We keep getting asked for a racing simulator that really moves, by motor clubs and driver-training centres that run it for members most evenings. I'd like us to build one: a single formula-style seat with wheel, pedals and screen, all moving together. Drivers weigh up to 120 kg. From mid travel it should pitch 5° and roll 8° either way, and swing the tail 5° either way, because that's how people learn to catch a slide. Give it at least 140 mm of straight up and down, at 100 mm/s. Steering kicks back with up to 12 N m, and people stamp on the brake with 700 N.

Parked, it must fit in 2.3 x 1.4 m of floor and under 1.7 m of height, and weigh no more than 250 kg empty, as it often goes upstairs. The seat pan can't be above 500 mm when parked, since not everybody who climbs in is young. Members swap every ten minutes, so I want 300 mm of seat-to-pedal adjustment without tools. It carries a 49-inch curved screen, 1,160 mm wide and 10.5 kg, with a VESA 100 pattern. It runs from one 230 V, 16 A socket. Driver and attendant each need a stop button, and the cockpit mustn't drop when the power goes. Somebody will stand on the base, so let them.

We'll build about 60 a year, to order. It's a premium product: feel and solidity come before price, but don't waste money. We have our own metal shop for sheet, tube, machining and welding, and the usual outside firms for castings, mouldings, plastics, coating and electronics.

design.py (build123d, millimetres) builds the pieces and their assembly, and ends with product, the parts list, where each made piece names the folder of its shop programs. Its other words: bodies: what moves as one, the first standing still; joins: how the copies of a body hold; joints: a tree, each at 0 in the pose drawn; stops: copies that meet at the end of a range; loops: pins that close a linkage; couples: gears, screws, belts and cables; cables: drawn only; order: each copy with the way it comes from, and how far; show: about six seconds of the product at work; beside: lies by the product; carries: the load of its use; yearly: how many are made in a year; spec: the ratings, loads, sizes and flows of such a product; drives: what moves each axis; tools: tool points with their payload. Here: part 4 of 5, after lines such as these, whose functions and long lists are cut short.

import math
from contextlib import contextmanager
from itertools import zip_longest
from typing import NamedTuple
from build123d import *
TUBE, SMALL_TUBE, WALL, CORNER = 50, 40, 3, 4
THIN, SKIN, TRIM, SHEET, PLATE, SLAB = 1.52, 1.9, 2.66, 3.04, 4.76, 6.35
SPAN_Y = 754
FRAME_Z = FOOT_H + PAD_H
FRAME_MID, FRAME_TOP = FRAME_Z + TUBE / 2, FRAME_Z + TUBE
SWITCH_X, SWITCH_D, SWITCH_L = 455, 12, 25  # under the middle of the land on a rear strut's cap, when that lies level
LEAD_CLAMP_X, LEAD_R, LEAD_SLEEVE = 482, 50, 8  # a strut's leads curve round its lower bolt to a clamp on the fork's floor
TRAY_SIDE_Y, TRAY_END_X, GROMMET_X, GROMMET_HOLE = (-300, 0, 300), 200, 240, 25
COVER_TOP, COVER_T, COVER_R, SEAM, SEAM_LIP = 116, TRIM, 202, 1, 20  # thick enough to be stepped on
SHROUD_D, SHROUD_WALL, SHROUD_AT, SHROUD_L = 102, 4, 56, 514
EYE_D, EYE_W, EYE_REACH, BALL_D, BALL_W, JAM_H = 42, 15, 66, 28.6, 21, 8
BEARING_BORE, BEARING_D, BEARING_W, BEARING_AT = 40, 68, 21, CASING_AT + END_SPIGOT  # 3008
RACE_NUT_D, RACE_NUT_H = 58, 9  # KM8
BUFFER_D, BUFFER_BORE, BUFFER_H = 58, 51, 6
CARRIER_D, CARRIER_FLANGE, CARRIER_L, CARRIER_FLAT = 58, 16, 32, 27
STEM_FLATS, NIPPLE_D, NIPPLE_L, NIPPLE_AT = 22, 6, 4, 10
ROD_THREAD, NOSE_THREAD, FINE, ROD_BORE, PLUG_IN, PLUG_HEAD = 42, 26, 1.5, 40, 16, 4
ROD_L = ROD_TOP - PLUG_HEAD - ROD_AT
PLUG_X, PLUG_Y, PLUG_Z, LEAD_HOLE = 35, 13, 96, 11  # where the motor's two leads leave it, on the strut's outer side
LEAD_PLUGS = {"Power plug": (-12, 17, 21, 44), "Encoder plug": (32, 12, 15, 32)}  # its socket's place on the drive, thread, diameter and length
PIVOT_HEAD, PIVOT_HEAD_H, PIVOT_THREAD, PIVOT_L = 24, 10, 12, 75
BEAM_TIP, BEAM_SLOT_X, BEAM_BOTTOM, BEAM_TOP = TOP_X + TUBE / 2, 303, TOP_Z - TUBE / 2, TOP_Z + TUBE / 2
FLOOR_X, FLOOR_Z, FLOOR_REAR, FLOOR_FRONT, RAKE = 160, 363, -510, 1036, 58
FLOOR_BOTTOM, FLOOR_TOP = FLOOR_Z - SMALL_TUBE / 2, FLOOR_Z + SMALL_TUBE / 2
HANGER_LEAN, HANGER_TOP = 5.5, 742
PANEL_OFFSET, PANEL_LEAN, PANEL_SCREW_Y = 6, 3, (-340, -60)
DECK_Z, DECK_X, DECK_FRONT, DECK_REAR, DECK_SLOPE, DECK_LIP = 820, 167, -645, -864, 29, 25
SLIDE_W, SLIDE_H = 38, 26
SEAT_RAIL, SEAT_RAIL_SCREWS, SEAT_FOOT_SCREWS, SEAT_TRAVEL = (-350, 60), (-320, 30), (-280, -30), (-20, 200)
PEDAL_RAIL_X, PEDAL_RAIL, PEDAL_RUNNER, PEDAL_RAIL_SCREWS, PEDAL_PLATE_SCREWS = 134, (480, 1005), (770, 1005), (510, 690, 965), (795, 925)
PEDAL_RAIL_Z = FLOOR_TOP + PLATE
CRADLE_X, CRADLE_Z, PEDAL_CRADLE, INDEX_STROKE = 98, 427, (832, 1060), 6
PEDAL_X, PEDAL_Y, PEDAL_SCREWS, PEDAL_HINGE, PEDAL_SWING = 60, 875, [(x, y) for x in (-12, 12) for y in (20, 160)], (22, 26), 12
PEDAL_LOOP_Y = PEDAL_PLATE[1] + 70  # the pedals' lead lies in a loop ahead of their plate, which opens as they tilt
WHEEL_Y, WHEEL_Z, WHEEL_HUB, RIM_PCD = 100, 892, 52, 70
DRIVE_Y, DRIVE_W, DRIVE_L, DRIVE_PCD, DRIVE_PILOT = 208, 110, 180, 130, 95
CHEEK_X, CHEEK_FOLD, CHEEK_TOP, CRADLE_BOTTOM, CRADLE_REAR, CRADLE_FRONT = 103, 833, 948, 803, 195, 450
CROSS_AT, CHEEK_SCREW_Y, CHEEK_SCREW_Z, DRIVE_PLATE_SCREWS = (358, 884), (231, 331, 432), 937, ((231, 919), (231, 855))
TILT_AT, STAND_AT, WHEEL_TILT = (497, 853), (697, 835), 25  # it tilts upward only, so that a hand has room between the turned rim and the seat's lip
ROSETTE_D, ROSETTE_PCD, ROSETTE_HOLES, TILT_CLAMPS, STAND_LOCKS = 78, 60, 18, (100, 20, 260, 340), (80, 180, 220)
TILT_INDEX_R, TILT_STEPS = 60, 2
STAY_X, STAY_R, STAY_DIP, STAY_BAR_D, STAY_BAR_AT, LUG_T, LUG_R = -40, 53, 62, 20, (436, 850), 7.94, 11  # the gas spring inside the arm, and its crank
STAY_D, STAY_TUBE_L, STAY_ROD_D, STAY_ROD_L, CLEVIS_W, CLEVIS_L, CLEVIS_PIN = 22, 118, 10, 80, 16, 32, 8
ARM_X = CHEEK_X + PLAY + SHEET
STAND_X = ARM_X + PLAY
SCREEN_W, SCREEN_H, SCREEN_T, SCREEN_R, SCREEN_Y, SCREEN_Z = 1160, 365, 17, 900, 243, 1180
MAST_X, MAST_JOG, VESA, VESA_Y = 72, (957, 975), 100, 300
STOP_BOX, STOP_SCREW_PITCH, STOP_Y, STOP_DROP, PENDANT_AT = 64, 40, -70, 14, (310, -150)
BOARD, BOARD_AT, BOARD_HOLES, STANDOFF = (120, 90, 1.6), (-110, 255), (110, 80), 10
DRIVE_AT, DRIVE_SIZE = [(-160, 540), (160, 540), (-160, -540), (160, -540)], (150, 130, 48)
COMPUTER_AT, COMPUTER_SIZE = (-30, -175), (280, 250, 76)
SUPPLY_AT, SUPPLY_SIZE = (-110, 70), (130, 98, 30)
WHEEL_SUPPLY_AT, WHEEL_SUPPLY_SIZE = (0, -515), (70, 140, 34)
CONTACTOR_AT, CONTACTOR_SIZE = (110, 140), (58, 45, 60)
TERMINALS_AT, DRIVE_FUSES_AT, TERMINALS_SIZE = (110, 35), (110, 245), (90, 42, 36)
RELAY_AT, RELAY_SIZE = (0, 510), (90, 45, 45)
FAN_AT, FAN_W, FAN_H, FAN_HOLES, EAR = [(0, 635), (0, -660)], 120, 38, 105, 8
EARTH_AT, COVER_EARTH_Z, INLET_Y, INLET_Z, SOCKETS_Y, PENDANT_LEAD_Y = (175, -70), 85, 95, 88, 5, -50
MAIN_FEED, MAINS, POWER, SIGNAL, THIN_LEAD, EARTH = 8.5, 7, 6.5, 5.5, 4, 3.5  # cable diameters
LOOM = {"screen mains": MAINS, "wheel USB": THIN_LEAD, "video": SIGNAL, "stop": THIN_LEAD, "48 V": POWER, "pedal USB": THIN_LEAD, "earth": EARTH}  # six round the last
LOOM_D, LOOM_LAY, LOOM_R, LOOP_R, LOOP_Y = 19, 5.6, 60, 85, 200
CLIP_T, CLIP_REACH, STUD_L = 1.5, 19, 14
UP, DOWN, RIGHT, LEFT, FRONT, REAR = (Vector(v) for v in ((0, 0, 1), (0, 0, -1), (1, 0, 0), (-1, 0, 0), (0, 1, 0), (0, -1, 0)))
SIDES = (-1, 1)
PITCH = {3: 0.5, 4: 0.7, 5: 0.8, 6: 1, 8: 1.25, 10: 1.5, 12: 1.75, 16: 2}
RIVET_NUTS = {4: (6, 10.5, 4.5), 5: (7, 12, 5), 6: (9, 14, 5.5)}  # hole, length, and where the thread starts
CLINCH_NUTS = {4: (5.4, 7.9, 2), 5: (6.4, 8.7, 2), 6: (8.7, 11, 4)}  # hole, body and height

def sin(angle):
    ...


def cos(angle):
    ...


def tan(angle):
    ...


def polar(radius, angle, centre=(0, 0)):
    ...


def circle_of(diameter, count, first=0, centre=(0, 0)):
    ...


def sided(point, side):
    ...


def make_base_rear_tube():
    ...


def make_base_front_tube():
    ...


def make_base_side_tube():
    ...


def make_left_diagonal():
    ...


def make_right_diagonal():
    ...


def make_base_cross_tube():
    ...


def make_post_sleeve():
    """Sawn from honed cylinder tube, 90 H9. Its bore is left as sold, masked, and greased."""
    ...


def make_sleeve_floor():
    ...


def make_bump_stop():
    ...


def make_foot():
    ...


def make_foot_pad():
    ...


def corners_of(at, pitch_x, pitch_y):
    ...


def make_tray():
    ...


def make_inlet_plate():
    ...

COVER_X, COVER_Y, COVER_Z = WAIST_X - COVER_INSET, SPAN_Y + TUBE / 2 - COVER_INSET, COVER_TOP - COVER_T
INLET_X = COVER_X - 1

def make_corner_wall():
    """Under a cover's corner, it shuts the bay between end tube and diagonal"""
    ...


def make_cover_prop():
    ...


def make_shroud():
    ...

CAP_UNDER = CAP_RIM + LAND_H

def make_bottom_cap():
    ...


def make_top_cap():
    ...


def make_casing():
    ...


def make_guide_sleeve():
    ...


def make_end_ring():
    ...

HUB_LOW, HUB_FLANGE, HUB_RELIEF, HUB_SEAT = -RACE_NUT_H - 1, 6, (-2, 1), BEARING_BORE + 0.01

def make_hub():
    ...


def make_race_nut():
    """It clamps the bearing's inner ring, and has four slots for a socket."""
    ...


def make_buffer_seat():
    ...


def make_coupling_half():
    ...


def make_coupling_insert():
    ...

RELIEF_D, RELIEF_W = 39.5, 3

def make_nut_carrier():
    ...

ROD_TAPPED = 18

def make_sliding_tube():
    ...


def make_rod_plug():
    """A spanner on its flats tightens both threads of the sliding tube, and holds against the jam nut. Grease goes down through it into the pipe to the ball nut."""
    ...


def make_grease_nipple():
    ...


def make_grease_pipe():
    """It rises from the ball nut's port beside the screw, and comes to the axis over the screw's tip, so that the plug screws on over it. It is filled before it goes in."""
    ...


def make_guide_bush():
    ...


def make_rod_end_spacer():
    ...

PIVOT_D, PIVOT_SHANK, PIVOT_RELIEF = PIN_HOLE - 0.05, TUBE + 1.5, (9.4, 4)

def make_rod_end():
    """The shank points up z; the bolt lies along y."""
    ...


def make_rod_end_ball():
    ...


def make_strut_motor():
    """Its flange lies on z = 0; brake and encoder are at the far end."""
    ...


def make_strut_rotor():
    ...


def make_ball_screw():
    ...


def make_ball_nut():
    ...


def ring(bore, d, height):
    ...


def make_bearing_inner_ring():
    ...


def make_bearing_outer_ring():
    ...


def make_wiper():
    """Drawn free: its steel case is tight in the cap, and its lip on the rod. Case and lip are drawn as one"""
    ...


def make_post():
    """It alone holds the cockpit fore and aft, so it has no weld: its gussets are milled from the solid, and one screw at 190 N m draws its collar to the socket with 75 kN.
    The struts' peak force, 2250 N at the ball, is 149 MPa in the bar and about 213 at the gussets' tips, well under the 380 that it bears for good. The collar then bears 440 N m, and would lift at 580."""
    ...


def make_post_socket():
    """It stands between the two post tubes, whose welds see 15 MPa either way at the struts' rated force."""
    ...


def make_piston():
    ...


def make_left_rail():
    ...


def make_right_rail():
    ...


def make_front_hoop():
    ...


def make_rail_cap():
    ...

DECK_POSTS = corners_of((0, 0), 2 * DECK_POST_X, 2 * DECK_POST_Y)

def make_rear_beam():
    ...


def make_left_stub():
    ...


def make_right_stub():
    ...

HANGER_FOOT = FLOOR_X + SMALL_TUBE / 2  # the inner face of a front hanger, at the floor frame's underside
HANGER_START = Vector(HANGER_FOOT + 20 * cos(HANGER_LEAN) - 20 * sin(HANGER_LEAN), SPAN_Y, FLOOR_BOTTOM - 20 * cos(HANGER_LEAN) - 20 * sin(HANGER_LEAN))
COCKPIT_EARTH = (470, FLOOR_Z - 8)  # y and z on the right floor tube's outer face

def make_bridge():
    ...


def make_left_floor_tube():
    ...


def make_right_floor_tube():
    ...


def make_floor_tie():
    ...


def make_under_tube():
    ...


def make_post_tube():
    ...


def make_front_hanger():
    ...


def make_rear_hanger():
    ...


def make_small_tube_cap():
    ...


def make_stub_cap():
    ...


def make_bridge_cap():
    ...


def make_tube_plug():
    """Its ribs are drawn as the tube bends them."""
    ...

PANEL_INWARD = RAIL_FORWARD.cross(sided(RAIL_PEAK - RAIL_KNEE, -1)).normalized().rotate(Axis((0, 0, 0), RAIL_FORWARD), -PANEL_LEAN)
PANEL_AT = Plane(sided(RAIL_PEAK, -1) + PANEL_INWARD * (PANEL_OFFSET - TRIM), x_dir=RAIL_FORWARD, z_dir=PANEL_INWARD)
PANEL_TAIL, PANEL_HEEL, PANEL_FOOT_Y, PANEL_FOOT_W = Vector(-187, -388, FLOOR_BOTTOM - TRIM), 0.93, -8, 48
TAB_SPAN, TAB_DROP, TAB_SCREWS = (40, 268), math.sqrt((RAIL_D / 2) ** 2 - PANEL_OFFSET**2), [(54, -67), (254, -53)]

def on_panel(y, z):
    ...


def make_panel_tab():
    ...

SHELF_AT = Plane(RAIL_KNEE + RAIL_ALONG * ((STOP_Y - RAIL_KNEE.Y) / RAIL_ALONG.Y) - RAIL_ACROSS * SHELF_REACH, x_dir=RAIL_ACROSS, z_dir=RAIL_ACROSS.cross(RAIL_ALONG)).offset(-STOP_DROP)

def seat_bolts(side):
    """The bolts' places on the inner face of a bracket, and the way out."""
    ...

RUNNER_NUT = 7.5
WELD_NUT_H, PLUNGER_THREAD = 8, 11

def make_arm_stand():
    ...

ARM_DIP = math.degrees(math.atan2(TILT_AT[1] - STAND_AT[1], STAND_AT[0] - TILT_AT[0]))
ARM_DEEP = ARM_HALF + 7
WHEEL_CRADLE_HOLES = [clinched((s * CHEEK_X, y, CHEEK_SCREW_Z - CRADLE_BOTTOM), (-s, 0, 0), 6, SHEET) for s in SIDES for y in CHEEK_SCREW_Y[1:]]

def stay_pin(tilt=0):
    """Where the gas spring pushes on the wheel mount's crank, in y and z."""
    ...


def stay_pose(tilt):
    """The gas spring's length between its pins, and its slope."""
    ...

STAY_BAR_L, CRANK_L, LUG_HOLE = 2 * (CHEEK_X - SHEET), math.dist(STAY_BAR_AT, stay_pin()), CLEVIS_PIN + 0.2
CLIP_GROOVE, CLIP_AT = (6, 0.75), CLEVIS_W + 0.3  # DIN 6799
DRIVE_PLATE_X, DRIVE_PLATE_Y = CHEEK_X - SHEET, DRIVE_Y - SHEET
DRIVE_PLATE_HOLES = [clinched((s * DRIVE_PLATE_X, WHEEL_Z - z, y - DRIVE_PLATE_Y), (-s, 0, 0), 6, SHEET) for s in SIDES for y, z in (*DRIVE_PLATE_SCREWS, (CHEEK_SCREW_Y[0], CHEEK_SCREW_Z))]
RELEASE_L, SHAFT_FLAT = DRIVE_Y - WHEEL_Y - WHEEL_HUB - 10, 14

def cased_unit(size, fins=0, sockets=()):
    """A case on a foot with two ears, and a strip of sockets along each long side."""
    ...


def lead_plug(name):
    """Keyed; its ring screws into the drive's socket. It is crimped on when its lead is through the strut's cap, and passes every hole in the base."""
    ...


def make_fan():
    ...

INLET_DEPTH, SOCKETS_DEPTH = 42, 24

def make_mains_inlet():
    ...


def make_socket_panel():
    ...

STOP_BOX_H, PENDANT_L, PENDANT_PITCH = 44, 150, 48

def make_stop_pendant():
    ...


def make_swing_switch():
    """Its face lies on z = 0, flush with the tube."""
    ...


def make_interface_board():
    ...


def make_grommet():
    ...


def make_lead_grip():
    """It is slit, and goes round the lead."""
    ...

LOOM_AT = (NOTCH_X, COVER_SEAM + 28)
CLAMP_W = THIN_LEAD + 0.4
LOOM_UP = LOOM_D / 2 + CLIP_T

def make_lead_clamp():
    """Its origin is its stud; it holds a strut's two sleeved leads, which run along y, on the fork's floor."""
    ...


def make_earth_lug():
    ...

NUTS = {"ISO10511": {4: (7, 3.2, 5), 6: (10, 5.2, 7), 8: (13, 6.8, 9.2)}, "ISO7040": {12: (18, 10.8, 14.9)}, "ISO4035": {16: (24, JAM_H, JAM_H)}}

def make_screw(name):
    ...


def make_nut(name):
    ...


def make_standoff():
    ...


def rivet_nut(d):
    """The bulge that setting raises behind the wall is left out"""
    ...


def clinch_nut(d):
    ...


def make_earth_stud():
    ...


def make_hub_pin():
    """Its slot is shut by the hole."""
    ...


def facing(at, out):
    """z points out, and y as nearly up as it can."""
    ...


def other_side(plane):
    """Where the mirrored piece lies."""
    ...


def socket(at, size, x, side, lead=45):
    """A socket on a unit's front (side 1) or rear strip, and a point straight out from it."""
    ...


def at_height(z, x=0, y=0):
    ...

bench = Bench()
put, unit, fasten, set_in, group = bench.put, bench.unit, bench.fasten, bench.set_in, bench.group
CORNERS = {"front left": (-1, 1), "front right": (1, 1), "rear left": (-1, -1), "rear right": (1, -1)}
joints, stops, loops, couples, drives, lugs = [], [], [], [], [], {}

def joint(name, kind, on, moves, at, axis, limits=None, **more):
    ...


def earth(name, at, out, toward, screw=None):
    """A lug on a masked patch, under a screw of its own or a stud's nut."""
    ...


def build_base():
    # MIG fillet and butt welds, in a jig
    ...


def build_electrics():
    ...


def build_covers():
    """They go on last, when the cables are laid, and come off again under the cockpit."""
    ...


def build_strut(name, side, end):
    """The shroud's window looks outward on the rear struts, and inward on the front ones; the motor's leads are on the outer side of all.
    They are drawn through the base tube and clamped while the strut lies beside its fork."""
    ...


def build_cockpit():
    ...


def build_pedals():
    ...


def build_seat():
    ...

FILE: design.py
def pin_clevis(at, body):
    head = at + RIGHT * CLEVIS_W / 2
    put("Clevis pin", facing(head, RIGHT), RIGHT, 25, body)
    put("E-clip", Plane(head + LEFT * (CLIP_AT + 0.02), x_dir=UP, z_dir=LEFT), DOWN, 15, body)


def build_wheel():
    bench.body = "cockpit"
    down = Vector(0, -sin(ARM_DIP), -cos(ARM_DIP))
    index = facing((ARM_X, *polar(TILT_INDEX_R, -ARM_DIP, TILT_AT)), RIGHT)
    anchor, crank_pin = Vector(STAY_X, *STAND_AT), Vector(STAY_X, *stay_pin())
    push = (crank_pin - anchor).normalized()
    unit(push, 40, ("Gas spring tube", Plane(anchor, x_dir=RIGHT, z_dir=push), "stay tube"), ("Gas spring rod", Plane(crank_pin, x_dir=RIGHT, z_dir=-push), "stay rod"))
    pin_clevis(anchor, "stay tube")
    with group("wheel arm", UP, 100):
        put("Weld nut", index, RIGHT, 15, weld=[put("Wheel arm", Plane(Vector(0, *TILT_AT) - down * ARM_DEEP, x_dir=LEFT, z_dir=down))])
    for s in SIDES:
        for size, spots in (("M8x20", [STAND_AT]), ("M6x16", [polar(ROSETTE_PCD / 2, a, STAND_AT) for a in STAND_LOCKS])):
            fasten(f"Cap screw {size}", [(s * (STAND_X + PLATE), *p) for p in spots], RIGHT * s, plain=True)
            fasten(f"Lock nut {size[:2]}", [(s * (ARM_X - SHEET), *p) for p in spots], LEFT * s, 20)
    bench.body = "wheel mount"
    axis = facing((0, DRIVE_Y, WHEEL_Z), REAR)
    with group("wheel mount", REAR, 120):
        cradle = put("Wheel cradle", at_height(CRADLE_BOTTOM))
        with group("stay crank", UP, 120):  # MIG fillet welds
            bar = put("Stay bar", facing((-STAY_BAR_L / 2, *STAY_BAR_AT), RIGHT), weld=[cradle])
            put("Stay crank", Plane((STAY_X - LUG_T / 2, *STAY_BAR_AT), x_dir=crank_pin - Vector(STAY_X, *STAY_BAR_AT), z_dir=RIGHT), LEFT, 80, weld=[bar])
        set_in(cradle, WHEEL_CRADLE_HOLES)
        with group("wheel drive", UP, 140):
            set_in(put("Drive plate", Plane((0, DRIVE_PLATE_Y, WHEEL_Z), x_dir=RIGHT, z_dir=FRONT)), DRIVE_PLATE_HOLES)
            drive = unit(FRONT, 100, ("Wheel drive", axis), ("Wheel drive shaft", axis, "wheel"))
            fasten("Cap screw M8x16", [(x, DRIVE_PLATE_Y, z) for x, z in circle_of(DRIVE_PCD, 4, 45, (0, WHEEL_Z))], REAR)
        for s in SIDES:
            fasten("Button screw M6x10", [(s * CHEEK_X, *p) for p in DRIVE_PLATE_SCREWS], RIGHT * s)
    pin_clevis(crank_pin, "stay rod")  # with the mount tipped up past its top setting, where the spring is right out; drawn at the lowest setting
    with group("wheel rim", REAR, 50):
        put("Wheel rim", facing((0, WHEEL_Y, WHEEL_Z), REAR), REAR, 30, "wheel")
        put("Quick release", facing((0, WHEEL_Y + WHEEL_HUB, WHEEL_Z), REAR), FRONT, 30, "wheel")
        fasten("Cap screw M5x16", [(x, WHEEL_Y + WHEEL_HUB + 6, z) for x, z in circle_of(RIM_PCD, 6, 0, (0, WHEEL_Z))], FRONT, 50, "wheel")
    fasten("Set screw M8x10", [(0, WHEEL_Y + WHEEL_HUB + 26, WHEEL_Z + SHAFT_FLAT + 10)], UP, 60, "wheel")
    plunger = unit(RIGHT, 24, ("Index plunger", index.offset(WELD_NUT_H), "cockpit"), ("Index pin", index.offset(WELD_NUT_H), "tilt pin"))
    for s in SIDES:
        # Each cheek is clamped on both faces, between the arm and an inner rosette
        for x, out in ((ARM_X, RIGHT * s), (CHEEK_X - SHEET, LEFT * s)):
            put("Rosette", facing((s * x, *TILT_AT), out), out, 20, "cockpit")
        for size, spots in (("M8x30", [TILT_AT]), ("M6x25", [polar(ROSETTE_PCD / 2, a, TILT_AT) for a in TILT_CLAMPS])):
            bolts = fasten(f"Cap screw {size}", [(s * (ARM_X + PLATE), *p) for p in spots], RIGHT * s, 40, "cockpit", plain=True)
            fasten(f"Lock nut {size[:2]}", [(s * (CHEEK_X - SHEET - PLATE), *p) for p in spots], LEFT * s, 20, "cockpit")
        right = facing((CHEEK_X, 0, 0), RIGHT)
        put("Right screen bracket" if s > 0 else "Left screen bracket", right if s > 0 else other_side(right), RIGHT * s, 30)
        for length, y in zip((16, 12, 12), CHEEK_SCREW_Y):
            fasten(f"Cap screw M6x{length}", [(s * (CHEEK_X + SHEET), y, CHEEK_SCREW_Z)], RIGHT * s)
    put("Screen", Pos(0, SCREEN_Y, SCREEN_Z), REAR, 100)
    fasten("Button screw M4x10", [(x, VESA_Y + SHEET, z) for x, z in corners_of((0, SCREEN_Z), VESA, VESA)], FRONT, plain=True)
    # Wheel and screen weigh on the tilt with 35 and 58 N m at the top and bottom settings, and the gas spring answers with 36 and 57.
    # So they float when the pin is out; the pin keeps the setting, and the clamp bolts take the play out
    joint("wheel tilt", "hinge", "cockpit", "wheel mount", (0, *TILT_AT), RIGHT, [-WHEEL_TILT, 0], after={"tilt pin": INDEX_STROKE}, holds_by=[plunger[1], cradle])
    joint("tilt pin", "slide", "cockpit", "tilt pin", index.origin, RIGHT, [0, INDEX_STROKE], holds_by=plunger)
    (length, slope), ends = stay_pose(0), [stay_pose(a) for a in (-WHEEL_TILT, 0)]
    joint("stay swing", "hinge", "cockpit", "stay tube", anchor, RIGHT, [a - slope for _, a in ends], after={"tilt pin": INDEX_STROKE})
    joint("stay stroke", "slide", "stay tube", "stay rod", anchor, push, sorted(d - length for d, _ in ends), after={"tilt pin": INDEX_STROKE})
    loops.append({"between": ["stay rod", "wheel mount"], "at": list(crank_pin), "axis": list(RIGHT)})
    stops.extend({"joint": "wheel tilt", "at": at, "between": [bolts[0], cradle]} for at in (-WHEEL_TILT, 0))
    joint("steering", "hinge", "wheel mount", "wheel", axis.origin, FRONT, [-450, 450])
    drives.append({"joint": "steering", "by": drive, "rated": 4, "peak": 12, "speed": 1800, "brake": False})


def build_trim():
    bench.body = "cockpit"
    put("Stop button", SHELF_AT, SHELF_AT.z_dir)
    fasten("Button screw M4x12", [SHELF_AT.from_local_coords((s * STOP_SCREW_PITCH / 2, 0, -SHEET)) for s in SIDES], -SHELF_AT.z_dir, plain=True)
    earth("cockpit", (HANGER_FOOT, *COCKPIT_EARTH), RIGHT, REAR, "Button screw M4x12")
    fasten("Deck post", [(x, y - SPAN_Y, BEAM_TOP) for x, y in DECK_POSTS], UP)
    put("Rear deck", Pos(0, -SPAN_Y, DECK_Z))
    fasten("Button screw M5x12", [(x, y - SPAN_Y, DECK_Z + TRIM) for x, y in DECK_POSTS], UP)
    for at, _ in CLIPS:
        put("Loom clip", at, at.z_dir, 20)
        fasten("Lock nut M6", [at.offset(2 * CLIP_T).origin], at.z_dir, 20)
    for s, name, at in ((-1, "Left panel", PANEL_AT), (1, "Right panel", other_side(PANEL_AT))):
        put(name, at, RIGHT * s, 100)
        fasten("Button screw M5x8", [sided(PANEL_AT.from_local_coords(p), -s) for p in TAB_SCREWS], sided(-PANEL_INWARD, -s))
        fasten("Button screw M5x16", [(s * FLOOR_X, y, PANEL_TAIL.Z) for y in PANEL_SCREW_Y], DOWN)
    for at, host in CLAMPS:
        put("Cable clamp", at, at.z_dir, 15, glue=[host])


def places_on(face, x, *spots):
    return [Plane(face.from_local_coords((x, y, 0)), x_dir=face.x_dir, z_dir=face.z_dir) for y in spots]


# The faces that the cockpit's cables lie on, with y along the cables. The loom's first two clips take the pull of its loop
ON_FLOOR_TUBE = Plane((HANGER_FOOT, 0, FLOOR_Z), x_dir=UP, z_dir=RIGHT)
ON_FRONT_HANGER = Plane(HANGER_START, x_dir=FRONT, z_dir=(cos(HANGER_LEAN), 0, -sin(HANGER_LEAN))).offset(SMALL_TUBE / 2)
ON_BRIDGE = Plane((0, SPAN_Y + TUBE / 2, BEAM_TOP + SMALL_TUBE / 2), x_dir=UP, z_dir=FRONT)
ON_FLOOR_PLATE = Plane((95, 0, PEDAL_RAIL_Z))
STOP_RUN = [sided(on_panel(*p), -1) for p in ((620, 735), (150, 615))]
ON_PANEL = Plane(STOP_RUN[0], x_dir=(STOP_RUN[1] - STOP_RUN[0]).cross(sided(-PANEL_INWARD, -1)), z_dir=sided(-PANEL_INWARD, -1))
STUD_X, GRIP_Y = -10, (310, 350)
CLIPS = [(at, host) for face, host, spots in ((ON_FLOOR_TUBE, "Right floor tube-1", (-GRIP_Y[0], -GRIP_Y[1], -600)), (ON_FRONT_HANGER, "Front hanger-2", (170, 290)), (ON_BRIDGE, "Bridge-1", (105,)))
         for at in places_on(face, STUD_X, *spots)]
CLAMPS = [(at, host) for face, host, spots in ((ON_PANEL, "Right panel-1", (20, 240, 460)), (ON_FLOOR_PLATE, "Floor plate-1", (530,))) for at in places_on(face, 0, *spots)]


strut_frames = {}
build_base()
build_electrics()
for corner, signs in CORNERS.items():
    build_strut(corner, *signs)
build_cockpit()
build_pedals()
build_seat()
build_wheel()
build_trim()
build_covers()

# ---------------------------------------------------------------- pieces

STEEL, SHEET_STEEL, ALUMINIUM, SHEET_ALUMINIUM, C45, STAINLESS = "mild steel S235", "steel DC01", "aluminium 6061-T6", "aluminium 5052-H32", "steel C45", "stainless steel 303"
BLACK, BLACK_PLASTIC, BRIGHT = "#232325 paint", "#1c1c1e plastic", "zinc steel"

MADE = {
    (STEEL, BLACK): ["Base rear tube", "Base front tube", "Base side tube", "Left diagonal", "Right diagonal", "Base cross tube", "Post sleeve", "Sleeve floor", "Post socket", "Left rail", "Right rail", "Front hoop",
                     "Rail cap", "Rear beam", "Left stub", "Right stub", "Bridge", "Left floor tube", "Right floor tube", "Floor tie", "Under tube", "Post tube", "Front hanger", "Rear hanger", "Small tube cap",
                     "Stub cap", "Bridge cap", "Panel tab", "Arm stand", "Rosette", "Inlet plate", "Left seat bracket", "Right seat bracket",
                     "Front cover", "Middle cover", "Rear cover", "Cover corner", "Corner wall", "Cover prop", "Stop shelf", "Stay lug", "Stay bar", "Stay crank"],
    (SHEET_STEEL, BLACK): ["Tray", "Wheel arm", "Wheel cradle", "Drive plate", "Left screen bracket", "Right screen bracket"],
    (STEEL, BRIGHT): ["Left quadrant", "Right quadrant", "Pedal cradle"],
    ("alloy steel 42CrMo4", BLACK): ["Post"],  # bar that is sold quenched and tempered
    (ALUMINIUM, BLACK): ["Foot", "Shroud", "Top cap", "Bottom cap"],
    (ALUMINIUM, "aluminium"): ["Casing", "End ring", "Piston"],
    ("aluminium 7075-T6", "aluminium"): ["Coupling half"],
    (SHEET_ALUMINIUM, "aluminium"): ["Floor plate"],
    (SHEET_ALUMINIUM, BLACK): ["Pedal plate"],
    (SHEET_ALUMINIUM, "#1d4fa3 paint"): ["Left panel", "Right panel", "Rear deck"],
    (C45, "blackened steel"): ["Hub", "Nut carrier", "Rod end spacer"],
    (STEEL, "blackened steel"): ["Buffer seat"],
    ("alloy steel 42CrMo4", BRIGHT): ["Pivot bolt", "Pivot washer"],  # the same bar
    (C45, "chrome"): ["Sliding tube"],
    (STAINLESS, "stainless steel"): ["Rod plug"],
    ("phosphor bronze", "bronze"): ["Guide bush"],
    ("copper", "copper"): ["Grease pipe"],
    ("acetal (POM)", BLACK_PLASTIC): ["Guide sleeve", "Guide ring"],
    ("rubber", "black rubber"): ["Foot pad", "Bump stop"],
    ("FR4", "green"): ["Interface board"],
}
SCREW_KINDS = {"Button screw": "ISO7380", "Cap screw": "ISO4762", "Countersunk screw": "ISO10642", "Set screw": "ISO4026", "Lock nut": "ISO10511", "Jam nut": "ISO4035"}


def standard(name):
    kind, _, size = name.split(",")[0].rpartition(" ")
    return f"{SCREW_KINDS[kind]} {size}"


def thread(d, start, end, male=False, pitch=None):
    return {"male": male, "d": d, "pitch": pitch or PITCH[d], "from": list(start), "to": list(end)}


def bought(name, material, finish, grams, *threads, **more):
    return {"bought": name, "material": material, "finish": finish, "grams": grams, **({"threads": list(threads)} if threads else {}), **more}


def runner_threads(spots):
    return [thread(6, (0, y, SLIDE_H), (0, y, SLIDE_H - RUNNER_NUT)) for y in spots]


STRUT_MOTOR = "AC servo motor 60 mm flange, 230 V 600 W 1.9 N m 3000 rpm, with absolute encoder, 24 V holding brake 2 N m and two high-flex PUR flying leads, rated for moving bends of 5 d"
GAS_SPRING = "gas spring 10/22, 60 mm stroke, 246 extended, 1200 N rising to 1560 N, with clevis ends"
WHEEL_DRIVE = "direct drive servo wheel base 110 mm flange, 48 V 400 W 4 N m rated 12 N m peak, with encoder and driver"
BALL_SCREW, BEARING, ROD_END, POST_BEARING = "rolled ball screw 16 x 5 with threaded return-tube nut, grease port in its end face", "sealed double row angular contact ball bearing 3008-2RS, preloaded, C0 21 kN", "lined rod end bearing M16 male", "spherical plain bearing GE20"
SEAT_SLIDE, PEDAL_SLIDE, PLUNGER = "latching seat slide, 220 mm travel", "latching pedal slide, 150 mm travel", "spring index plunger M10x1 with a locking patch, 6 mm pin"
PEDALS = {"Brake": "sim racing brake pedal with load cell and elastomer return spring", "Throttle": "sim racing throttle pedal with Hall sensor and return spring"}
pieces = {
    **{name: {"folder": name.lower().replace(" ", "_"), "material": material, "finish": finish} for (material, finish), names in MADE.items() for name in names},
    **{name: {"bought": standard(name), "finish": "blackened steel" if name.startswith(("Set", "Countersunk")) else BRIGHT} for name in bench.places if name.startswith(tuple(SCREW_KINDS))},
    "Standoff": {"bought": f"STANDOFF M3x{STANDOFF}"},
    "Earth stud": {"bought": "STUD M4x10"},
    "E-clip": {"bought": f"DIN6799 {CLIP_GROOVE[0]}"},
    "Lock nut M12": bought("full-height nylon-insert lock nut ISO 7040 M12, class 10", "steel", BRIGHT, 17, thread(PIVOT_THREAD, (0, 0, 0), (0, 0, NUTS["ISO7040"][PIVOT_THREAD][1]))),
    "Gas spring tube": bought(GAS_SPRING, "steel", BLACK, 170),
    "Gas spring rod": bought(GAS_SPRING, "steel", "blackened steel", 85),
    "Clevis pin": bought("clevis pin 8 x 20 with a groove for a retaining clip", "steel", "blackened steel", 10),
    "Wave spring": bought("wave spring washer for a 72 mm shaft, 5 waves, free height 4.5, 300 N at 3.2", "spring steel", "blackened steel", 6, flexible=True),
    "Retaining ring": bought("circlip without lugs for a 72 mm shaft", "spring steel", "blackened steel", 9, flexible=True),
    "Lead clamp": bought("rubber-lined steel twin saddle, cable clamp for two 8 mm sleeves", "steel", BLACK, 10),
    **{f"Clinch nut M{d}": {"bought": f"CLINCH M{d}"} for d in CLINCH_NUTS},
    **{f"Rivet nut M{d}": bought(f"knurled blind rivet nut M{d}, flush head, for a {hole} mm hole", "steel", BRIGHT, d - 2.8, thread(d, (0, 0, -start), (0, 0, -length))) for d, (hole, length, start) in RIVET_NUTS.items()},
    "Hub pin": bought("slotted spring pin, heavy duty, ISO 8752, 4 x 20", "spring steel", "blackened steel", 1.3),
    "Toggle latch": bought("toggle latch with wire loop, 50 mm", "steel", BLACK, 16),
    "Latch keeper": bought("hooked keeper plate for a toggle latch", "steel", BLACK, 6),
    "Strut motor": bought(STRUT_MOTOR, "aluminium", BLACK, 1750),
    "Strut motor rotor": bought(STRUT_MOTOR, "steel", "steel", 550),
    "Ball screw": bought(BALL_SCREW, "steel", "steel", 365),
    "Ball nut": bought(BALL_SCREW, "steel", "steel", 220, thread(NOSE_THREAD, (0, 0, 0), (0, 0, -16), True, FINE)),
    "Bearing inner ring": bought(BEARING, "bearing steel 100Cr6", "steel", 95),
    "Bearing outer ring": bought(BEARING, "bearing steel 100Cr6", "steel", 165),
    "Race nut": bought("slotted bearing lock nut DIN 981 KM8, M40x1.5", "steel", "steel", 85, thread(BEARING_BORE, (0, 0, 0), (0, 0, RACE_NUT_H), pitch=FINE)),
    "Buffer": bought("polyurethane end buffer ring 58 x 51 x 6, 95 Shore A", "TPU", "#c9a23a plastic", 4),
    "Grease nipple": bought("flush grease nipple DIN 3405, M6", "steel", BRIGHT, 1.5, thread(NIPPLE_D, (0, 0, 0), (0, 0, -NIPPLE_L), True)),
    # The post's two rings have no lugs, which would meet as it tilts
    "Post circlip": bought("spiral circlip without lugs for the DIN 471 groove of a 20 mm shaft, 23.6 outside", "spring steel", "blackened steel", 1.3, flexible=True),
    "Piston circlip": bought("spiral circlip without lugs for the DIN 472 groove of a 35 mm bore, 31 inside", "spring steel", "blackened steel", 3.5, flexible=True),
    "Coupling insert": bought("jaw coupling insert 98 Shore A", "TPU", "#c0281e plastic", 3),
    "Rod wiper": bought("press-in rod wiper 50 x 58 x 5, NBR lip in a steel case, for an open H8 recess", "rubber NBR", "black rubber", 9),
    "Rod end": bought(ROD_END, "steel", "chrome", 170, thread(16, (0, 0, 26), (0, 0, EYE_REACH), True)),
    "Rod end ball": bought(ROD_END, "bearing steel 100Cr6", "chrome", 50),
    "Post bearing": bought(POST_BEARING, "bearing steel 100Cr6", "steel", 35),
    "Post bearing ball": bought(POST_BEARING, "bearing steel 100Cr6", "steel", 30),
    "Tube plug": bought("ribbed plug for 40 mm square tube", "LDPE", BLACK_PLASTIC, 8),
    "Deck post": bought("hexagon spacer M5 x 60, male and female", "steel", BRIGHT, 38, thread(5, (0, 0, 0), (0, 0, -10), True), thread(5, (0, 0, DECK_Z - BEAM_TOP), (0, 0, DECK_Z - BEAM_TOP - 12))),
    "Seat": bought("carbon fibre racing seat shell, side mounted", "carbon fibre", "#2a2a2d plastic", 4500, *[thread(8, at, at - out * 11) for s in SIDES for at, out in seat_bolts(s)]),
    "Seat rail": bought(SEAT_SLIDE, "steel", BLACK, 520),
    "Seat runner": bought(SEAT_SLIDE, "steel", BLACK, 700, *runner_threads(SEAT_FOOT_SCREWS)),
    "Pedal rail": bought(PEDAL_SLIDE, "steel", BRIGHT, 660),
    "Pedal runner": bought(PEDAL_SLIDE, "steel", BRIGHT, 400, *runner_threads(PEDAL_PLATE_SCREWS)),
    **{f"{name} pedal frame": bought(kind, "stainless steel 304", "stainless steel", 1250, *[thread(6, (*p, 0), (*p, 8)) for p in PEDAL_SCREWS]) for name, kind in PEDALS.items()},
    **{f"{name} pedal arm": bought(kind, "stainless steel 304", "stainless steel", 600) for name, kind in PEDALS.items()},
    "Index plunger": bought(PLUNGER, "steel", BRIGHT, 12, thread(10, (0, 0, 0), (0, 0, -PLUNGER_THREAD), True, 1)),
    "Weld nut": bought("plain hexagon nut DIN 934 M10x1, unplated, for MIG welding", "steel", "steel", 10, thread(10, (0, 0, WELD_NUT_H), (0, 0, 0), pitch=1)),
    "Index pin": bought(PLUNGER, "steel", BLACK_PLASTIC, 10),
    "Wheel drive": bought(WHEEL_DRIVE, "aluminium", BLACK, 4300, *[thread(8, (*p, 0), (*p, -16)) for p in circle_of(DRIVE_PCD, 4, 45)]),
    "Wheel drive shaft": bought(WHEEL_DRIVE, "steel", BLACK, 2200),
    "Quick release": bought("steering wheel release hub, 30 mm bore, 70 mm pattern", "aluminium", BLACK, 230, thread(8, (0, 25, -26), (0, 14.5, -26))),
    "Wheel rim": bought("formula steering wheel rim with buttons and shift paddles, wireless", "carbon fibre", "#252527 plastic", 1300, *[thread(5, (*p, -WHEEL_HUB), (*p, 11 - WHEEL_HUB)) for p in circle_of(RIM_PCD, 6)]),
    "Screen": bought("49 inch curved ultrawide monitor 230 V 100 W, VESA 100", "ABS", "#050505 plastic", 10500,
                     *[thread(4, (x, VESA_Y - SCREEN_Y, z), (x, VESA_Y - SCREEN_Y - 10, z)) for x, z in corners_of((0, 0), VESA, VESA)]),
    "Stop button": bought("latching emergency stop button in a box, two break contacts 24 V 6 A", "PC", "#c0281e plastic", 130, *[thread(4, (s * STOP_SCREW_PITCH / 2, 0, 0), (s * STOP_SCREW_PITCH / 2, 0, 10)) for s in SIDES]),
    "Stop pendant": bought("attendant's pendant on a 3 m lead: latching emergency stop button with two break contacts, reset button, and spring-return recovery key switch with three make contacts, 24 V", "PC", "#c0281e plastic", 360),
    "Safety relay": bought("two-channel safety relay 24 V 2 W, with cross-fault detection, contactor feedback and monitored manual reset", "PA6", "#d9b310 plastic", 200),
    "Swing switch": bought("inductive safety limit switch M12x1 with a locking patch, flush, 24 V, two channels, factor 1: breaks at 6 mm from aluminium", "stainless steel 304", BLACK_PLASTIC, 15, thread(SWITCH_D, (0, 0, 0), (0, 0, -SWITCH_L), True, 1)),
    "Servo drive": bought("AC servo drive 230 V 750 W, 4 A rated 12 A peak, CANopen with cyclic synchronous position, with safe torque off, enable and limit select inputs, alarm contact, dynamic braking, built-in 50 W regenerative resistor, brake output and earth terminal",
                          "aluminium", "grey plastic", 1000, *[thread(d, (x, DRIVE_SIZE[1] / 2 + 6, DRIVE_SIZE[2] / 2), (x, DRIVE_SIZE[1] / 2 - 3, DRIVE_SIZE[2] / 2), pitch=1) for x, d, _, _ in LEAD_PLUGS.values()]),
    "Power plug": bought("keyed M17 power plug with a screw ring, 6 poles and earth, 630 V 14 A, on a motor's power and brake lead", "brass C360", "#d9701a plastic", 45, thread(LEAD_PLUGS["Power plug"][1], (0, 0, 0), (0, 0, -8), True, 1)),
    "Encoder plug": bought("A-coded M12 signal plug with a screw ring, 8 poles, shielded, 30 V 2 A, on a motor's encoder lead", "brass C360", "#2f8f46 plastic", 18, thread(LEAD_PLUGS["Encoder plug"][1], (0, 0, 0), (0, 0, -8), True, 1)),
    "Computer": bought("low-profile gaming computer 230 V 450 W", "steel", BLACK, 5500),
    "Control supply": bought("enclosed power supply 230 V to 24 V 3.2 A 75 W", "aluminium", "aluminium", 350),
    "Wheel supply": bought("enclosed power supply 230 V to 48 V 8.4 A 400 W", "aluminium", BLACK, 700),
    "Contactor": bought("contactor, two poles 230 V 25 A, with mirror contact, coil 24 V 3 W", "PA6", "grey plastic", 220),
    "Terminal block": bought("touch-safe terminal block for live, neutral and earth, 230 V 24 A, with three 4 A fused ways", "PA6", "grey plastic", 140),
    "Drive fuse block": bought("touch-safe distribution block 230 V 24 A, five ways with a slow 6.3 A fuse each, neutral and earth rails", "PA6", "grey plastic", 160),
    "Mains inlet": bought("IEC 60320 C20 mains inlet with filter and a two-pole 16 A circuit breaker as its switch, 230 V", "PA6", BLACK_PLASTIC, 150),
    "Socket panel": bought("computer front panel on a lead: power button, two USB, network and headset sockets", "ABS", BLACK_PLASTIC, 60),
    "Fan": bought("fan 120 x 38 with solid corners and finger guard, 24 V 7 W", "PBT-GF30", BLACK_PLASTIC, 260),
    "Grommet": bought("slit push-in cable bushing for a 25 mm hole", "rubber EPDM", "black rubber", 2),
    "Lead grip": bought("slit strain relief cable grommet for an 11 mm hole", "rubber EPDM", "black rubber", 3),
    "Loom grommet": bought("slit cable entry grommet with cord grip, for a 19 mm loom", "rubber EPDM", "black rubber", 20),
    "Blind grommet": bought("blind cable entry grommet", "rubber EPDM", "black rubber", 20),
    "Loom clip": bought("rubber-lined steel P-clip DIN 3016, cable clamp for 19 mm", "steel", BLACK, 14),
    "Weld stud": bought("weld stud ISO 13918 M6 x 14, unplated", "steel", "steel", 3, thread(6, (0, 0, 0.8), (0, 0, STUD_L), True)),
    "Cable clamp": bought("self-adhesive cable clamp for a 4 mm lead", "PA6", BLACK_PLASTIC, 1),
    "Earth lug": bought("ring terminal M4 for the earth wire", "copper", "tin", 1.5),
}
pieces["Sliding tube"]["threads"] = [thread(ROD_THREAD, (0, 0, z), (0, 0, abs(z - ROD_TAPPED)), pitch=FINE) for z in (0, ROD_L)]
pieces["Hub"]["threads"] = [thread(BEARING_BORE, (0, 0, HUB_RELIEF[0]), (0, 0, HUB_LOW), True, FINE)]
pieces["Pivot bolt"]["threads"] = [thread(PIVOT_THREAD, (0, 0, -PIVOT_SHANK - PIVOT_RELIEF[1]), (0, 0, -PIVOT_L), True)]
pieces["Rod plug"]["threads"] = [thread(ROD_THREAD, (0, 0, -RELIEF_W), (0, 0, -PLUG_IN), True, FINE)]
pieces["Nut carrier"]["threads"] = [thread(ROD_THREAD, (0, 0, CARRIER_FLANGE + RELIEF_W), (0, 0, CARRIER_L), True, FINE), thread(NOSE_THREAD, (0, 0, CARRIER_L), (0, 0, 0), pitch=FINE)]


# ---------------------------------------------------------------- cables


def cable(d, *legs):
    """Each leg is a body and its corners; a corner is rounded to four diameters, or to the radius that follows its coordinates."""
    bodies, points, radii = zip(*[(leg[0], Vector(*tuple(p)[:3]), (*p, 4 * d)[3]) for leg in legs for p in leg[1:]])
    ways = [(b - a).normalized() for a, b in zip(points, points[1:])]
    through = [(bodies[0], points[0], ways[0])]
    for k in range(1, len(points) - 1):
        room = min((points[k + s] - points[k]).length * (0.48 if 0 < k + s < len(points) - 1 else 0.9) for s in SIDES)
        back = min(max(radii[k] * tan(ways[k - 1].get_angle(ways[k]) / 2), 3 * d), room)
        if bodies[k] == bodies[k - 1] or radii[k] != LOOP_R:  # the loop's upper half hangs free
            through.append((bodies[k - (radii[k] == LEAD_R)], points[k] - ways[k - 1] * back, ways[k - 1]))  # a strut's lead flexes in its bend
        through.append((bodies[k], points[k] + ways[k] * back, ways[k]))
    through.append((bodies[-1], points[-1], ways[-1]))
    return {"d": d, "finish": "black rubber", "through": [[body, [round(v, 2) for v in at], [round(v, 4) for v in way]] for body, at, way in through]}


def terminal(x, y, way):
    """A screw terminal at the interface board's edge, and a point out from it."""
    at = Vector(BOARD_AT[0] + x, BOARD_AT[1] + y, FRAME_Z - SKIN + STANDOFF + BOARD[2])
    return [at + UP * 0.5, at + way * 30 + UP * 8]


def strut_leads(name, side, end, drive):
    """Down through the bottom cap, round the lower bolt inside the fork, under the clamp, along the base tube, and up through the grommet to their plugs.
    As the bend lies about the bolt, a swing hardly pulls on it: its radius is 50 as laid, and 37 at the least. A braided sleeve covers it from grip to clamp."""
    low = FRAME_Z + WALL + LEAD_SLEEVE / 2
    for hand, (at, _, _, length) in zip(SIDES, LEAD_PLUGS.values()):
        outlet, grip = ((strut_frames[name] * Pos(PLUG_X, hand * PLUG_Y, z)).position for z in (PLUG_Z, SHROUD_AT - CAP_UNDER - 5))
        bend = (*(outlet + (grip - outlet) * ((low - outlet.Z) / (grip.Z - outlet.Z))), LEAD_R)
        x = side * (GROMMET_X + hand * side * 4)
        plug, behind = (socket(drive, DRIVE_SIZE, end * at, end, length + out)[1] for out in (0, 36))
        yield cable(POWER, (f"{name} case", outlet), ("base", bend, (side * 330, outlet.Y, low), (x, end * SPAN_Y, 30), (x, end * SPAN_Y, 102), (behind[0], behind[1] + end * 21, 102), behind, plug))
        yield cable(LEAD_SLEEVE, (f"{name} case", grip), ("base", bend, (side * (LEAD_CLAMP_X - 12), outlet.Y, low)))


def drive_feed(drive, d, start, x, lane):
    """From the middle of the bay over a cross tube, to a drive's inner strip."""
    end = math.copysign(1, drive[1])
    return cable(d, ("base", *start, (lane, end * 322, 72), (drive[0] + x, end * 398, 72), *socket(drive, DRIVE_SIZE, x, -end, 30)[::-1]))


def to_lug(name, lead=25):
    return [lugs[name].from_local_coords((18 + out, 0, 2.6 + out / 8)) for out in (lead, 0)]


def lying(face, x, height, *spots):
    return [face.from_local_coords((x, y, height)) for y in spots]


def loom_corners():
    """Up through the front cover's notch, round a rolling loop, forward along the right floor tube, up the hanger, across the bridge and into the wheel arm."""
    x, y = LOOM_AT
    low, over, bent = FRAME_TOP + 3, COVER_TOP + LOOM_R + 9, 4 * MAINS
    clipped = lambda face, *spots: [(*p, bent) for p in lying(face, STUD_X + CLIP_REACH, LOOM_UP, *spots)]
    loop, *tube = clipped(ON_FLOOR_TUBE, -LOOP_Y, -GRIP_Y[1] - 30, -650)
    hanger, bridge = clipped(ON_FRONT_HANGER, 120, 325), clipped(ON_BRIDGE, 170, 40)
    return [*[("base", p) for p in ((x, 325, low, bent), (x, y, low, bent), (x, y, over, LOOM_R), (loop[0], LOOP_Y, over, LOOP_R))],
            *[("cockpit", p) for p in ((*loop[:3], LOOP_R), *tube, (hanger[0][0], 715, FLOOR_TOP + 12, bent), *hanger, (268, 812, 705, bent), *bridge, (*bridge[1][:2], 846, bent), (40, 690, 846, bent), (40, 570, TILT_AT[1], bent))]]


def loom(name, start, last=None):
    """The legs of one cable, which keeps its place in the bundle from corner to corner, as far as the last."""
    corners, k = loom_corners(), list(LOOM).index(name)
    points = [Vector(*p[:3]) for _, p in corners]
    ways = [(b - a).normalized() for a, b in zip(points, points[1:])]
    u, v = polar(LOOM_LAY * (k < 6), 60 * k)
    run = [points[0] + RIGHT * u + UP * v]
    for point, way, after in zip(points[1:], ways, [*ways[1:], ways[-1]]):
        run.append(run[-1] + way * ((point - run[-1]).dot(way + after) / way.dot(way + after)))
    return LOOM[name], ("base", *start), *[(body, (*at, p[3])) for (body, p), at in zip(corners[:last], run)]


def wire_up():
    on = lambda at, size: lambda x, side, lead=25: socket(at, size, x, side, lead)
    terminals, fuses, contactor = on(TERMINALS_AT, TERMINALS_SIZE), on(DRIVE_FUSES_AT, TERMINALS_SIZE), on(CONTACTOR_AT, CONTACTOR_SIZE)
    computer, supply, wheel_supply, relay = on(COMPUTER_AT, COMPUTER_SIZE), on(SUPPLY_AT, SUPPLY_SIZE), on(WHEEL_SUPPLY_AT, WHEEL_SUPPLY_SIZE), on(RELAY_AT, RELAY_SIZE)
    wheel_drive = lambda x: ("wheel mount", (x, 450, WHEEL_Z), (x, DRIVE_Y + DRIVE_L + 8, WHEEL_Z))
    screen = lambda x: ("wheel mount", (x, 450, 900), (x, 420, 1000), (x, 345, 1085), (x, VESA_Y, 1085))
    pedal = lambda side: [(side * PEDAL_X, PEDAL_Y + y, CRADLE_Z + 19) for y in (180, 202)]
    fan = lambda at, x: [(x, at[1] - math.copysign(FAN_W / 2 + out, at[1]), z) for out, z in ((40, 76), (18, 55), (0, 55))]
    aft = lambda x, z=64: [(x, 175, z), (x, -255, z)]  # along the right side tube
    for (name, (side, end)), drive in zip(CORNERS.items(), DRIVE_AT):
        yield from strut_leads(name, side, end, drive)
    # Mains, each with its earth core
    yield cable(MAIN_FEED, ("base", (INLET_X - INLET_DEPTH, INLET_Y, INLET_Z), (145, INLET_Y + 8, INLET_Z), *terminals(32, 1, 34)[::-1]))
    yield cable(MAINS, ("base", *terminals(-28, -1), *computer(112, 1)[:1]))
    yield cable(MAINS, ("base", *terminals(-32, 1, 28), (20, 160, 36), *supply(45, 1, 38)[::-1]))
    yield cable(MAIN_FEED, ("base", *terminals(0, 1, 15), *contactor(0, -1, 15)[::-1]))
    yield cable(MAIN_FEED, ("base", *contactor(0, 1, 15), *fuses(0, -1, 15)[::-1]))
    yield drive_feed(DRIVE_AT[1], MAINS, fuses(10, 1, 18), -40, 120)
    yield drive_feed(DRIVE_AT[0], MAINS, [*fuses(-30, 1, 26), (0, 305, 66), (-90, 310, 72)], 40, -120)
    yield drive_feed(DRIVE_AT[3], MAINS, [*fuses(33, -1, 18), *aft(186)], -40, 150)
    yield drive_feed(DRIVE_AT[2], MAINS, [*fuses(24, -1, 18), *aft(177), (130, -322, 84), (-70, -322, 84)], 40, -115)
    yield cable(MAINS, ("base", *fuses(15, -1, 18), *aft(168), (120, -324, 72), (20, -324, 72), (20, -392, 72), *wheel_supply(20, 1, 24)[::-1]))
    yield cable(*loom("screen mains", [*terminals(16, 1, 25), (160, 100, 100), (190, 230, 90)]), screen(-30))
    # Earth; the covers' leads are long enough to lift them aside
    yield cable(EARTH, ("base", *terminals(34, -1, 18), *to_lug("tray", 20)))
    yield cable(EARTH, ("base", *terminals(28, -1, 30), (200, -125, 92), *to_lug("base", 30)))
    yield cable(EARTH, ("base", *terminals(20, -1, 40), (150, -90, 32), (182, -250, 32), (186, -290, 85), (228, -250, 85), *to_lug("Middle cover-1")))
    yield cable(EARTH, ("base", *terminals(12, -1, 40), (140, -90, 40), (174, -270, 40), (186, -310, 84), (225, -350, 85), *to_lug("Rear cover-1")))
    yield cable(EARTH, ("base", *terminals(24, 1, 18), (185, 130, 32), (186, 220, 84), (222, 280, 84), (222, 350, 84), *to_lug("Front cover-1")))
    yield cable(EARTH, ("base", *terminals(-20, 1, 20), (58, 105, 40), (58, 178, 40), *fuses(-20, -1, 20)[::-1]))
    yield drive_feed(DRIVE_AT[1], EARTH, fuses(22, 1, 18), -28, 132)
    yield drive_feed(DRIVE_AT[0], EARTH, [*fuses(-20, 1, 34), (0, 313, 66), (-90, 318, 72)], 52, -108)
    yield drive_feed(DRIVE_AT[3], EARTH, [*fuses(28, -1, 26), *aft(186, 56)], -28, 160)
    yield drive_feed(DRIVE_AT[2], EARTH, [*fuses(19, -1, 26), *aft(177, 56), (130, -330, 78), (-70, -330, 78)], 52, -106)
    yield cable(*loom("earth", [*terminals(8, 1, 25), (150, 100, 104), (180, 230, 96)], 6), ("cockpit", *to_lug("cockpit")))
    # 48 V
    yield cable(*loom("48 V", [*wheel_supply(-20, 1, 24), (-20, -392, 72), (-20, -332, 72), (150, -318, 100), (172, -250, 100), (172, 230, 100)]), wheel_drive(20))
    # 24 V and signals
    yield cable(THIN_LEAD, ("base", *supply(-35, 1, 30), *terminal(-35, -40, REAR)[::-1]))
    yield cable(THIN_LEAD, ("base", *terminal(55, 5, RIGHT), (40, 85, 49), *contactor(-16, -1, 26)[::-1]))
    yield cable(THIN_LEAD, ("base", *terminal(35, 40, FRONT), (-50, 335, 72), *fan(FAN_AT[0], -50)))
    yield cable(THIN_LEAD, ("base", *terminal(35, 40, FRONT), (-25, 320, 60), (-20, 270, 104), (-20, -320, 104), (-50, -350, 76), *fan(FAN_AT[1], -50)))
    yield cable(THIN_LEAD, ("base", *terminal(18, -42, REAR), (-5, 170, 57), (-5, 20, 57), *computer(25, 1)[::-1]))
    yield drive_feed(DRIVE_AT[0], POWER, terminal(-20, 40, FRONT)[:1], 0, -138)
    yield drive_feed(DRIVE_AT[2], POWER, [*terminal(-55, 0, LEFT)[:1], (-193, 250, 40), (-193, -260, 60)], 0, -186)
    for left, right in (DRIVE_AT[:2], DRIVE_AT[2:]):
        inward = -math.copysign(1, left[1])
        yield cable(POWER, ("base", *socket(left, DRIVE_SIZE, 62, inward, 52), *socket(right, DRIVE_SIZE, -62, inward, 52)[::-1]))
    yield cable(POWER, ("base", (INLET_X - SOCKETS_DEPTH, SOCKETS_Y, INLET_Z), (160, SOCKETS_Y, INLET_Z), (68, 25, 80), *computer(98, 1, 18)[::-1]))
    yield cable(*loom("video", [*computer(60, 1, 30), (40, 170, 90), (165, 235, 92)]), screen(30))
    yield cable(*loom("wheel USB", [*computer(72, 1, 30), (48, 160, 96), (170, 228, 98)]), wheel_drive(-20))
    yield cable(*loom("pedal USB", [*computer(84, 1, 30), (56, 150, 102), (175, 221, 104)], 6), ("cockpit", (186, 440, 398), (95, 450, 394), *lying(ON_FLOOR_PLATE, 0, 1 + CLAMP_W / 2, 490, 600), (20, 700, 396)),
                ("pedal deck", (PEDAL_X, 1000, 400), (PEDAL_X, PEDAL_LOOP_Y, 400)), ("pedal cradle", (PEDAL_X, PEDAL_LOOP_Y, CRADLE_Z + 19), pedal(1)[0]))
    yield cable(THIN_LEAD, ("pedal cradle", *pedal(-1), (PEDAL_X - 40, PEDAL_Y + 202, CRADLE_Z + 19), (PEDAL_X - 7, PEDAL_Y + 195, CRADLE_Z + 19), (PEDAL_X - 7, PEDAL_Y + 180, CRADLE_Z + 19)))
    # Stop loop
    from_relay = lambda x: [*relay(x, -1, 30), (x, 405, 72), (x, 325, 72)]
    yield cable(THIN_LEAD, ("base", *from_relay(-34), (-30, 190, 60), *supply(20, 1, 40)[::-1]))
    yield cable(THIN_LEAD, ("base", *from_relay(-22), (4, 285, 54), (4, 240, 44), *terminal(55, -15, RIGHT)[::-1]))
    yield cable(THIN_LEAD, ("base", *from_relay(-10), (30, 200, 55), *contactor(-16, 1, 26)[::-1]))
    yield cable(POWER, ("base", *from_relay(2), (2, 100, 80), (130, PENDANT_LEAD_Y, 104), (190, PENDANT_LEAD_Y, INLET_Z), (PENDANT_AT[0] - 20, PENDANT_LEAD_Y, INLET_Z),
                        (PENDANT_AT[0], PENDANT_LEAD_Y, STOP_BOX_H / 2), (PENDANT_AT[0], PENDANT_AT[1] + STOP_BOX / 2, STOP_BOX_H / 2)))
    for s, x in zip(SIDES, (14, 24)):
        yield cable(THIN_LEAD, ("base", *from_relay(x), (x, 270, 104), (x, -330, 104), (x, -400, 80), (s * 110, -660, 84), (s * 190, -SPAN_Y + 6, 100), (s * GROMMET_X, -SPAN_Y + 6, 100),
                                (s * GROMMET_X, -SPAN_Y + 6, 38), (s * 400, -SPAN_Y, 26), (s * SWITCH_X, -SPAN_Y, 26), (s * SWITCH_X, -SPAN_Y, FRAME_TOP - SWITCH_L)))
    button = [SHELF_AT.from_local_coords(p) for p in ((70, 110, -30), (0, 90, 0), (0, 60, STOP_BOX_H / 2), (0, STOP_BOX / 2, STOP_BOX_H / 2))]
    yield cable(*loom("stop", [*from_relay(34), (60, 285, 92), (180, 270, 92)], 10), ("cockpit", (290, 690, 715), *lying(ON_PANEL, 0, 1 + CLAMP_W / 2, -10, 545), *button))


# Rails
#   230 V 16 A: inlet with circuit breaker > terminal block > a 4 A fuse each for computer, screen and control supply,
#       and the contactor > drive fuse block > a 6.3 A fuse each for the four servo drives and the wheel supply. All mains cables have three cores
#   24 V 3.2 A: control supply > safety relay and swing switches 0.15 A, and interface board, fused 3 A > contactor coil 0.13 A, four brakes 1.2 A, two fans 0.6 A; 5 V 0.2 A is made on the board
#   48 V 8.4 A: wheel supply > wheel drive, by the 6.5 mm cable in the loom
#   Earth: terminal block > a lug each on the tray, the base frame, the three covers and the cockpit's floor tube, and past the contactor to the drive fuse block's earth rail
#       > each servo drive, by a wire of its own besides the earth core > its strut, by the motor's lead
# Each strut motor and its brake: their servo drive, by a 6.5 mm lead (4 x 1.0 and 2 x 0.5 mm2) with the orange M17 plug; its encoder: the same drive, by a second one with the green M12 plug.
#       Neither plug fits the other's socket. What a motor gives back as the cockpit sinks goes into its drive's regenerative resistor
# Servo drives: a cable of nine cores from the board to each left drive and on to the right one, where the bus is terminated. It has the safe rail (safe torque off), the brake rail, ground,
#       the CAN pair, the alarm loop out and back, enable, and creep. CANopen at 1 Mbit/s gives all four their positions and reads them back 500 times a second, and they move on one SYNC.
#       The four alarm contacts lie in series and feed all four enable inputs, so that one drive that trips or lags stops the rest by wire
# Stop: the driver's button, the attendant's pendant and the two swing switches lie in both channels of the safety relay. One of its contacts feeds the board's safe rail
#       (safe torque off and brakes), the other lies in the contactor's coil, whose mirror contact it watches. Only the pendant's reset button starts it again
# Recovery from a swing trip: while the pendant's key is held over, two of its contacts bridge the swing switches, one in each channel; the stop buttons stay in. The third feeds the creep line,
#       which holds the drives to 10 mm/s and tells the board to move only toward the middle. Reset is pressed and let go, the relay closes, the tail creeps back, and the key is let go
# Fans: the board's fan output. Board, wheel drive, socket panel and the pedals' load cell and Hall sensor: to the computer. Screen: video cable in the loom
# The loom is of cables made for drag chains, in a braided sleeve where it flexes; its loop keeps a radius of 60, over eight times its thickest cable
# But for the motors' leads, the cables end at their sockets, and their plugs aren't drawn
braid = cable(LOOM_D, ("base", (*LOOM_AT, COVER_Z - 8)), *loom_corners()[2:5], ("cockpit", *lying(ON_FLOOR_TUBE, STUD_X + CLIP_REACH, LOOM_UP, -GRIP_Y[1] - 8)))
cables = [*wire_up(), braid]


def copies(name, piece=None):
    if piece is None:
        piece = (make_nut if " nut " in name else make_screw)(standard(name))
    return [at * piece for at in bench.places[name]]


if __name__ == "__main__":
    assembly = Compound(children=[
        *copies("Base side tube", make_base_side_tube()),  # Base side tube
        *copies("Base cross tube", make_base_cross_tube()),  # Base cross tube
        *copies("Left diagonal", make_left_diagonal()),  # Left diagonal
        *copies("Right diagonal", make_right_diagonal()),  # Right diagonal
        *copies("Base rear tube", make_base_rear_tube()),  # Base rear tube
        *copies("Base front tube", make_base_front_tube()),  # Base front tube
        *copies("Post sleeve", make_post_sleeve()),  # Post sleeve
        *copies("Sleeve floor", make_sleeve_floor()),  # Sleeve floor
        *copies("Inlet plate", make_inlet_plate()),  # Inlet plate
        *copies("Corner wall", make_corner_wall()),  # Corner wall
        *copies("Cover prop", make_cover_prop()),  # Cover prop
        *copies("Bump stop", make_bump_stop()),  # Bump stop
        *copies("Rivet nut M5", rivet_nut(5)),  # Rivet nut M5
        *copies("Rivet nut M4", rivet_nut(4)),  # Rivet nut M4
        *copies("Tray", make_tray()),  # Tray
        *copies("Clinch nut M4", clinch_nut(4)),  # Clinch nut M4
        *copies("Earth stud", make_earth_stud()),  # Earth stud
        *copies("Standoff", make_standoff()),  # Standoff
        *copies("Foot", make_foot()),  # Foot
        *copies("Grommet", make_grommet()),  # Grommet
        *copies("Foot pad", make_foot_pad()),  # Foot pad
        *copies("Servo drive", cased_unit(DRIVE_SIZE, 11, LEAD_PLUGS.values())),  # Servo drive
        *copies("Power plug", lead_plug("Power plug")),  # Power plug
        *copies("Encoder plug", lead_plug("Encoder plug")),  # Encoder plug

        *copies("Lead clamp", make_lead_clamp()),  # Lead clamp
        *copies("Safety relay", cased_unit(RELAY_SIZE)),  # Safety relay
        *copies("Drive fuse block", cased_unit(TERMINALS_SIZE)),  # Drive fuse block
        *copies("Socket panel", make_socket_panel()),  # Socket panel
        *copies("Swing switch", make_swing_switch()),  # Swing switch
        *copies("Stop pendant", make_stop_pendant()),  # Stop pendant
        *copies("Computer", cased_unit(COMPUTER_SIZE, 21)),  # Computer
        *copies("Control supply", cased_unit(SUPPLY_SIZE)),  # Control supply
        *copies("Contactor", cased_unit(CONTACTOR_SIZE)),  # Contactor
        *copies("Terminal block", cased_unit(TERMINALS_SIZE)),  # Terminal block
        *copies("Fan", make_fan()),  # Fan
        *copies("Earth lug", make_earth_lug()),  # Earth lug
        *copies("Mains inlet", make_mains_inlet()),  # Mains inlet
        *copies("Interface board", make_interface_board()),  # Interface board
        *copies("Casing", make_casing()),  # Casing
        *copies("Guide sleeve", make_guide_sleeve()),  # Guide sleeve
        *copies("Nut carrier", make_nut_carrier()),  # Nut carrier
        *copies("Ball nut", make_ball_nut()),  # Ball nut
        *copies("Ball screw", make_ball_screw()),  # Ball screw
        *copies("Hub", make_hub()),  # Hub
        *copies("Hub pin", make_hub_pin()),  # Hub pin
        *copies("Bearing inner ring", make_bearing_inner_ring()),  # Bearing inner ring
        *copies("Bearing outer ring", make_bearing_outer_ring()),  # Bearing outer ring
        *copies("Race nut", make_race_nut()),  # Race nut
        *copies("Buffer seat", make_buffer_seat()),  # Buffer seat
        *copies("Buffer", ring(BUFFER_BORE, BUFFER_D, BUFFER_H)),  # Buffer
        *copies("Grease nipple", make_grease_nipple()),  # Grease nipple
        *copies("Grease pipe", make_grease_pipe()),  # Grease pipe
        *copies("Sliding tube", make_sliding_tube()),  # Sliding tube
        *copies("Rod plug", make_rod_plug()),  # Rod plug
        *copies("Guide bush", make_guide_bush()),  # Guide bush
        *copies("End ring", make_end_ring()),  # End ring
        *copies("Coupling insert", make_coupling_insert()),  # Coupling insert
        *copies("Strut motor", make_strut_motor()),  # Strut motor
        *copies("Strut motor rotor", make_strut_rotor()),  # Strut motor rotor
        *copies("Coupling half", make_coupling_half()),  # Coupling half
        *copies("Top cap", make_top_cap()),  # Top cap
        *copies("Rod wiper", make_wiper()),  # Rod wiper
        *copies("Shroud", make_shroud()),  # Shroud
        *copies("Bottom cap", make_bottom_cap()),  # Bottom cap
        *copies("Lead grip", make_lead_grip()),  # Lead grip
        *copies("Rod end", make_rod_end()),  # Rod end
        *copies("Rod end ball", make_rod_end_ball()),  # Rod end ball
        *copies("Rod end spacer", make_rod_end_spacer()),  # Rod end spacer
        *copies("Post tube", make_post_tube()),  # Post tube
        *copies("Post", make_post()),  # Post
        *copies("Left floor tube", make_left_floor_tube()),  # Left floor tube
        *copies("Right floor tube", make_right_floor_tube()),  # Right floor tube
        *copies("Floor tie", make_floor_tie()),  # Floor tie
        *copies("Under tube", make_under_tube()),  # Under tube
        *copies("Post socket", make_post_socket()),  # Post socket
        *copies("Small tube cap", make_small_tube_cap()),  # Small tube cap
        *copies("Front hanger", make_front_hanger()),  # Front hanger
        *copies("Left stub", make_left_stub()),  # Left stub
        *copies("Stub cap", make_stub_cap()),  # Stub cap
        *copies("Rear hanger", make_rear_hanger()),  # Rear hanger
        *copies("Right stub", make_right_stub()),  # Right stub
        *copies("Rear beam", make_rear_beam()),  # Rear beam
        *copies("Bridge", make_bridge()),  # Bridge
        *copies("Front hoop", make_front_hoop()),  # Front hoop
        *copies("Bridge cap", make_bridge_cap()),  # Bridge cap
        *copies("Arm stand", make_arm_stand()),  # Arm stand
        *copies("Left rail", make_left_rail()),  # Left rail
        *copies("Rail cap", make_rail_cap()),  # Rail cap
        *copies("Panel tab", make_panel_tab()),  # Panel tab
        *copies("Right rail", make_right_rail()),  # Right rail
        *copies("Rivet nut M6", rivet_nut(6)),  # Rivet nut M6
        *copies("Clinch nut M5", clinch_nut(5)),  # Clinch nut M5
        *copies("Tube plug", make_tube_plug()),  # Tube plug
        *copies("Piston", make_piston()),  # Piston
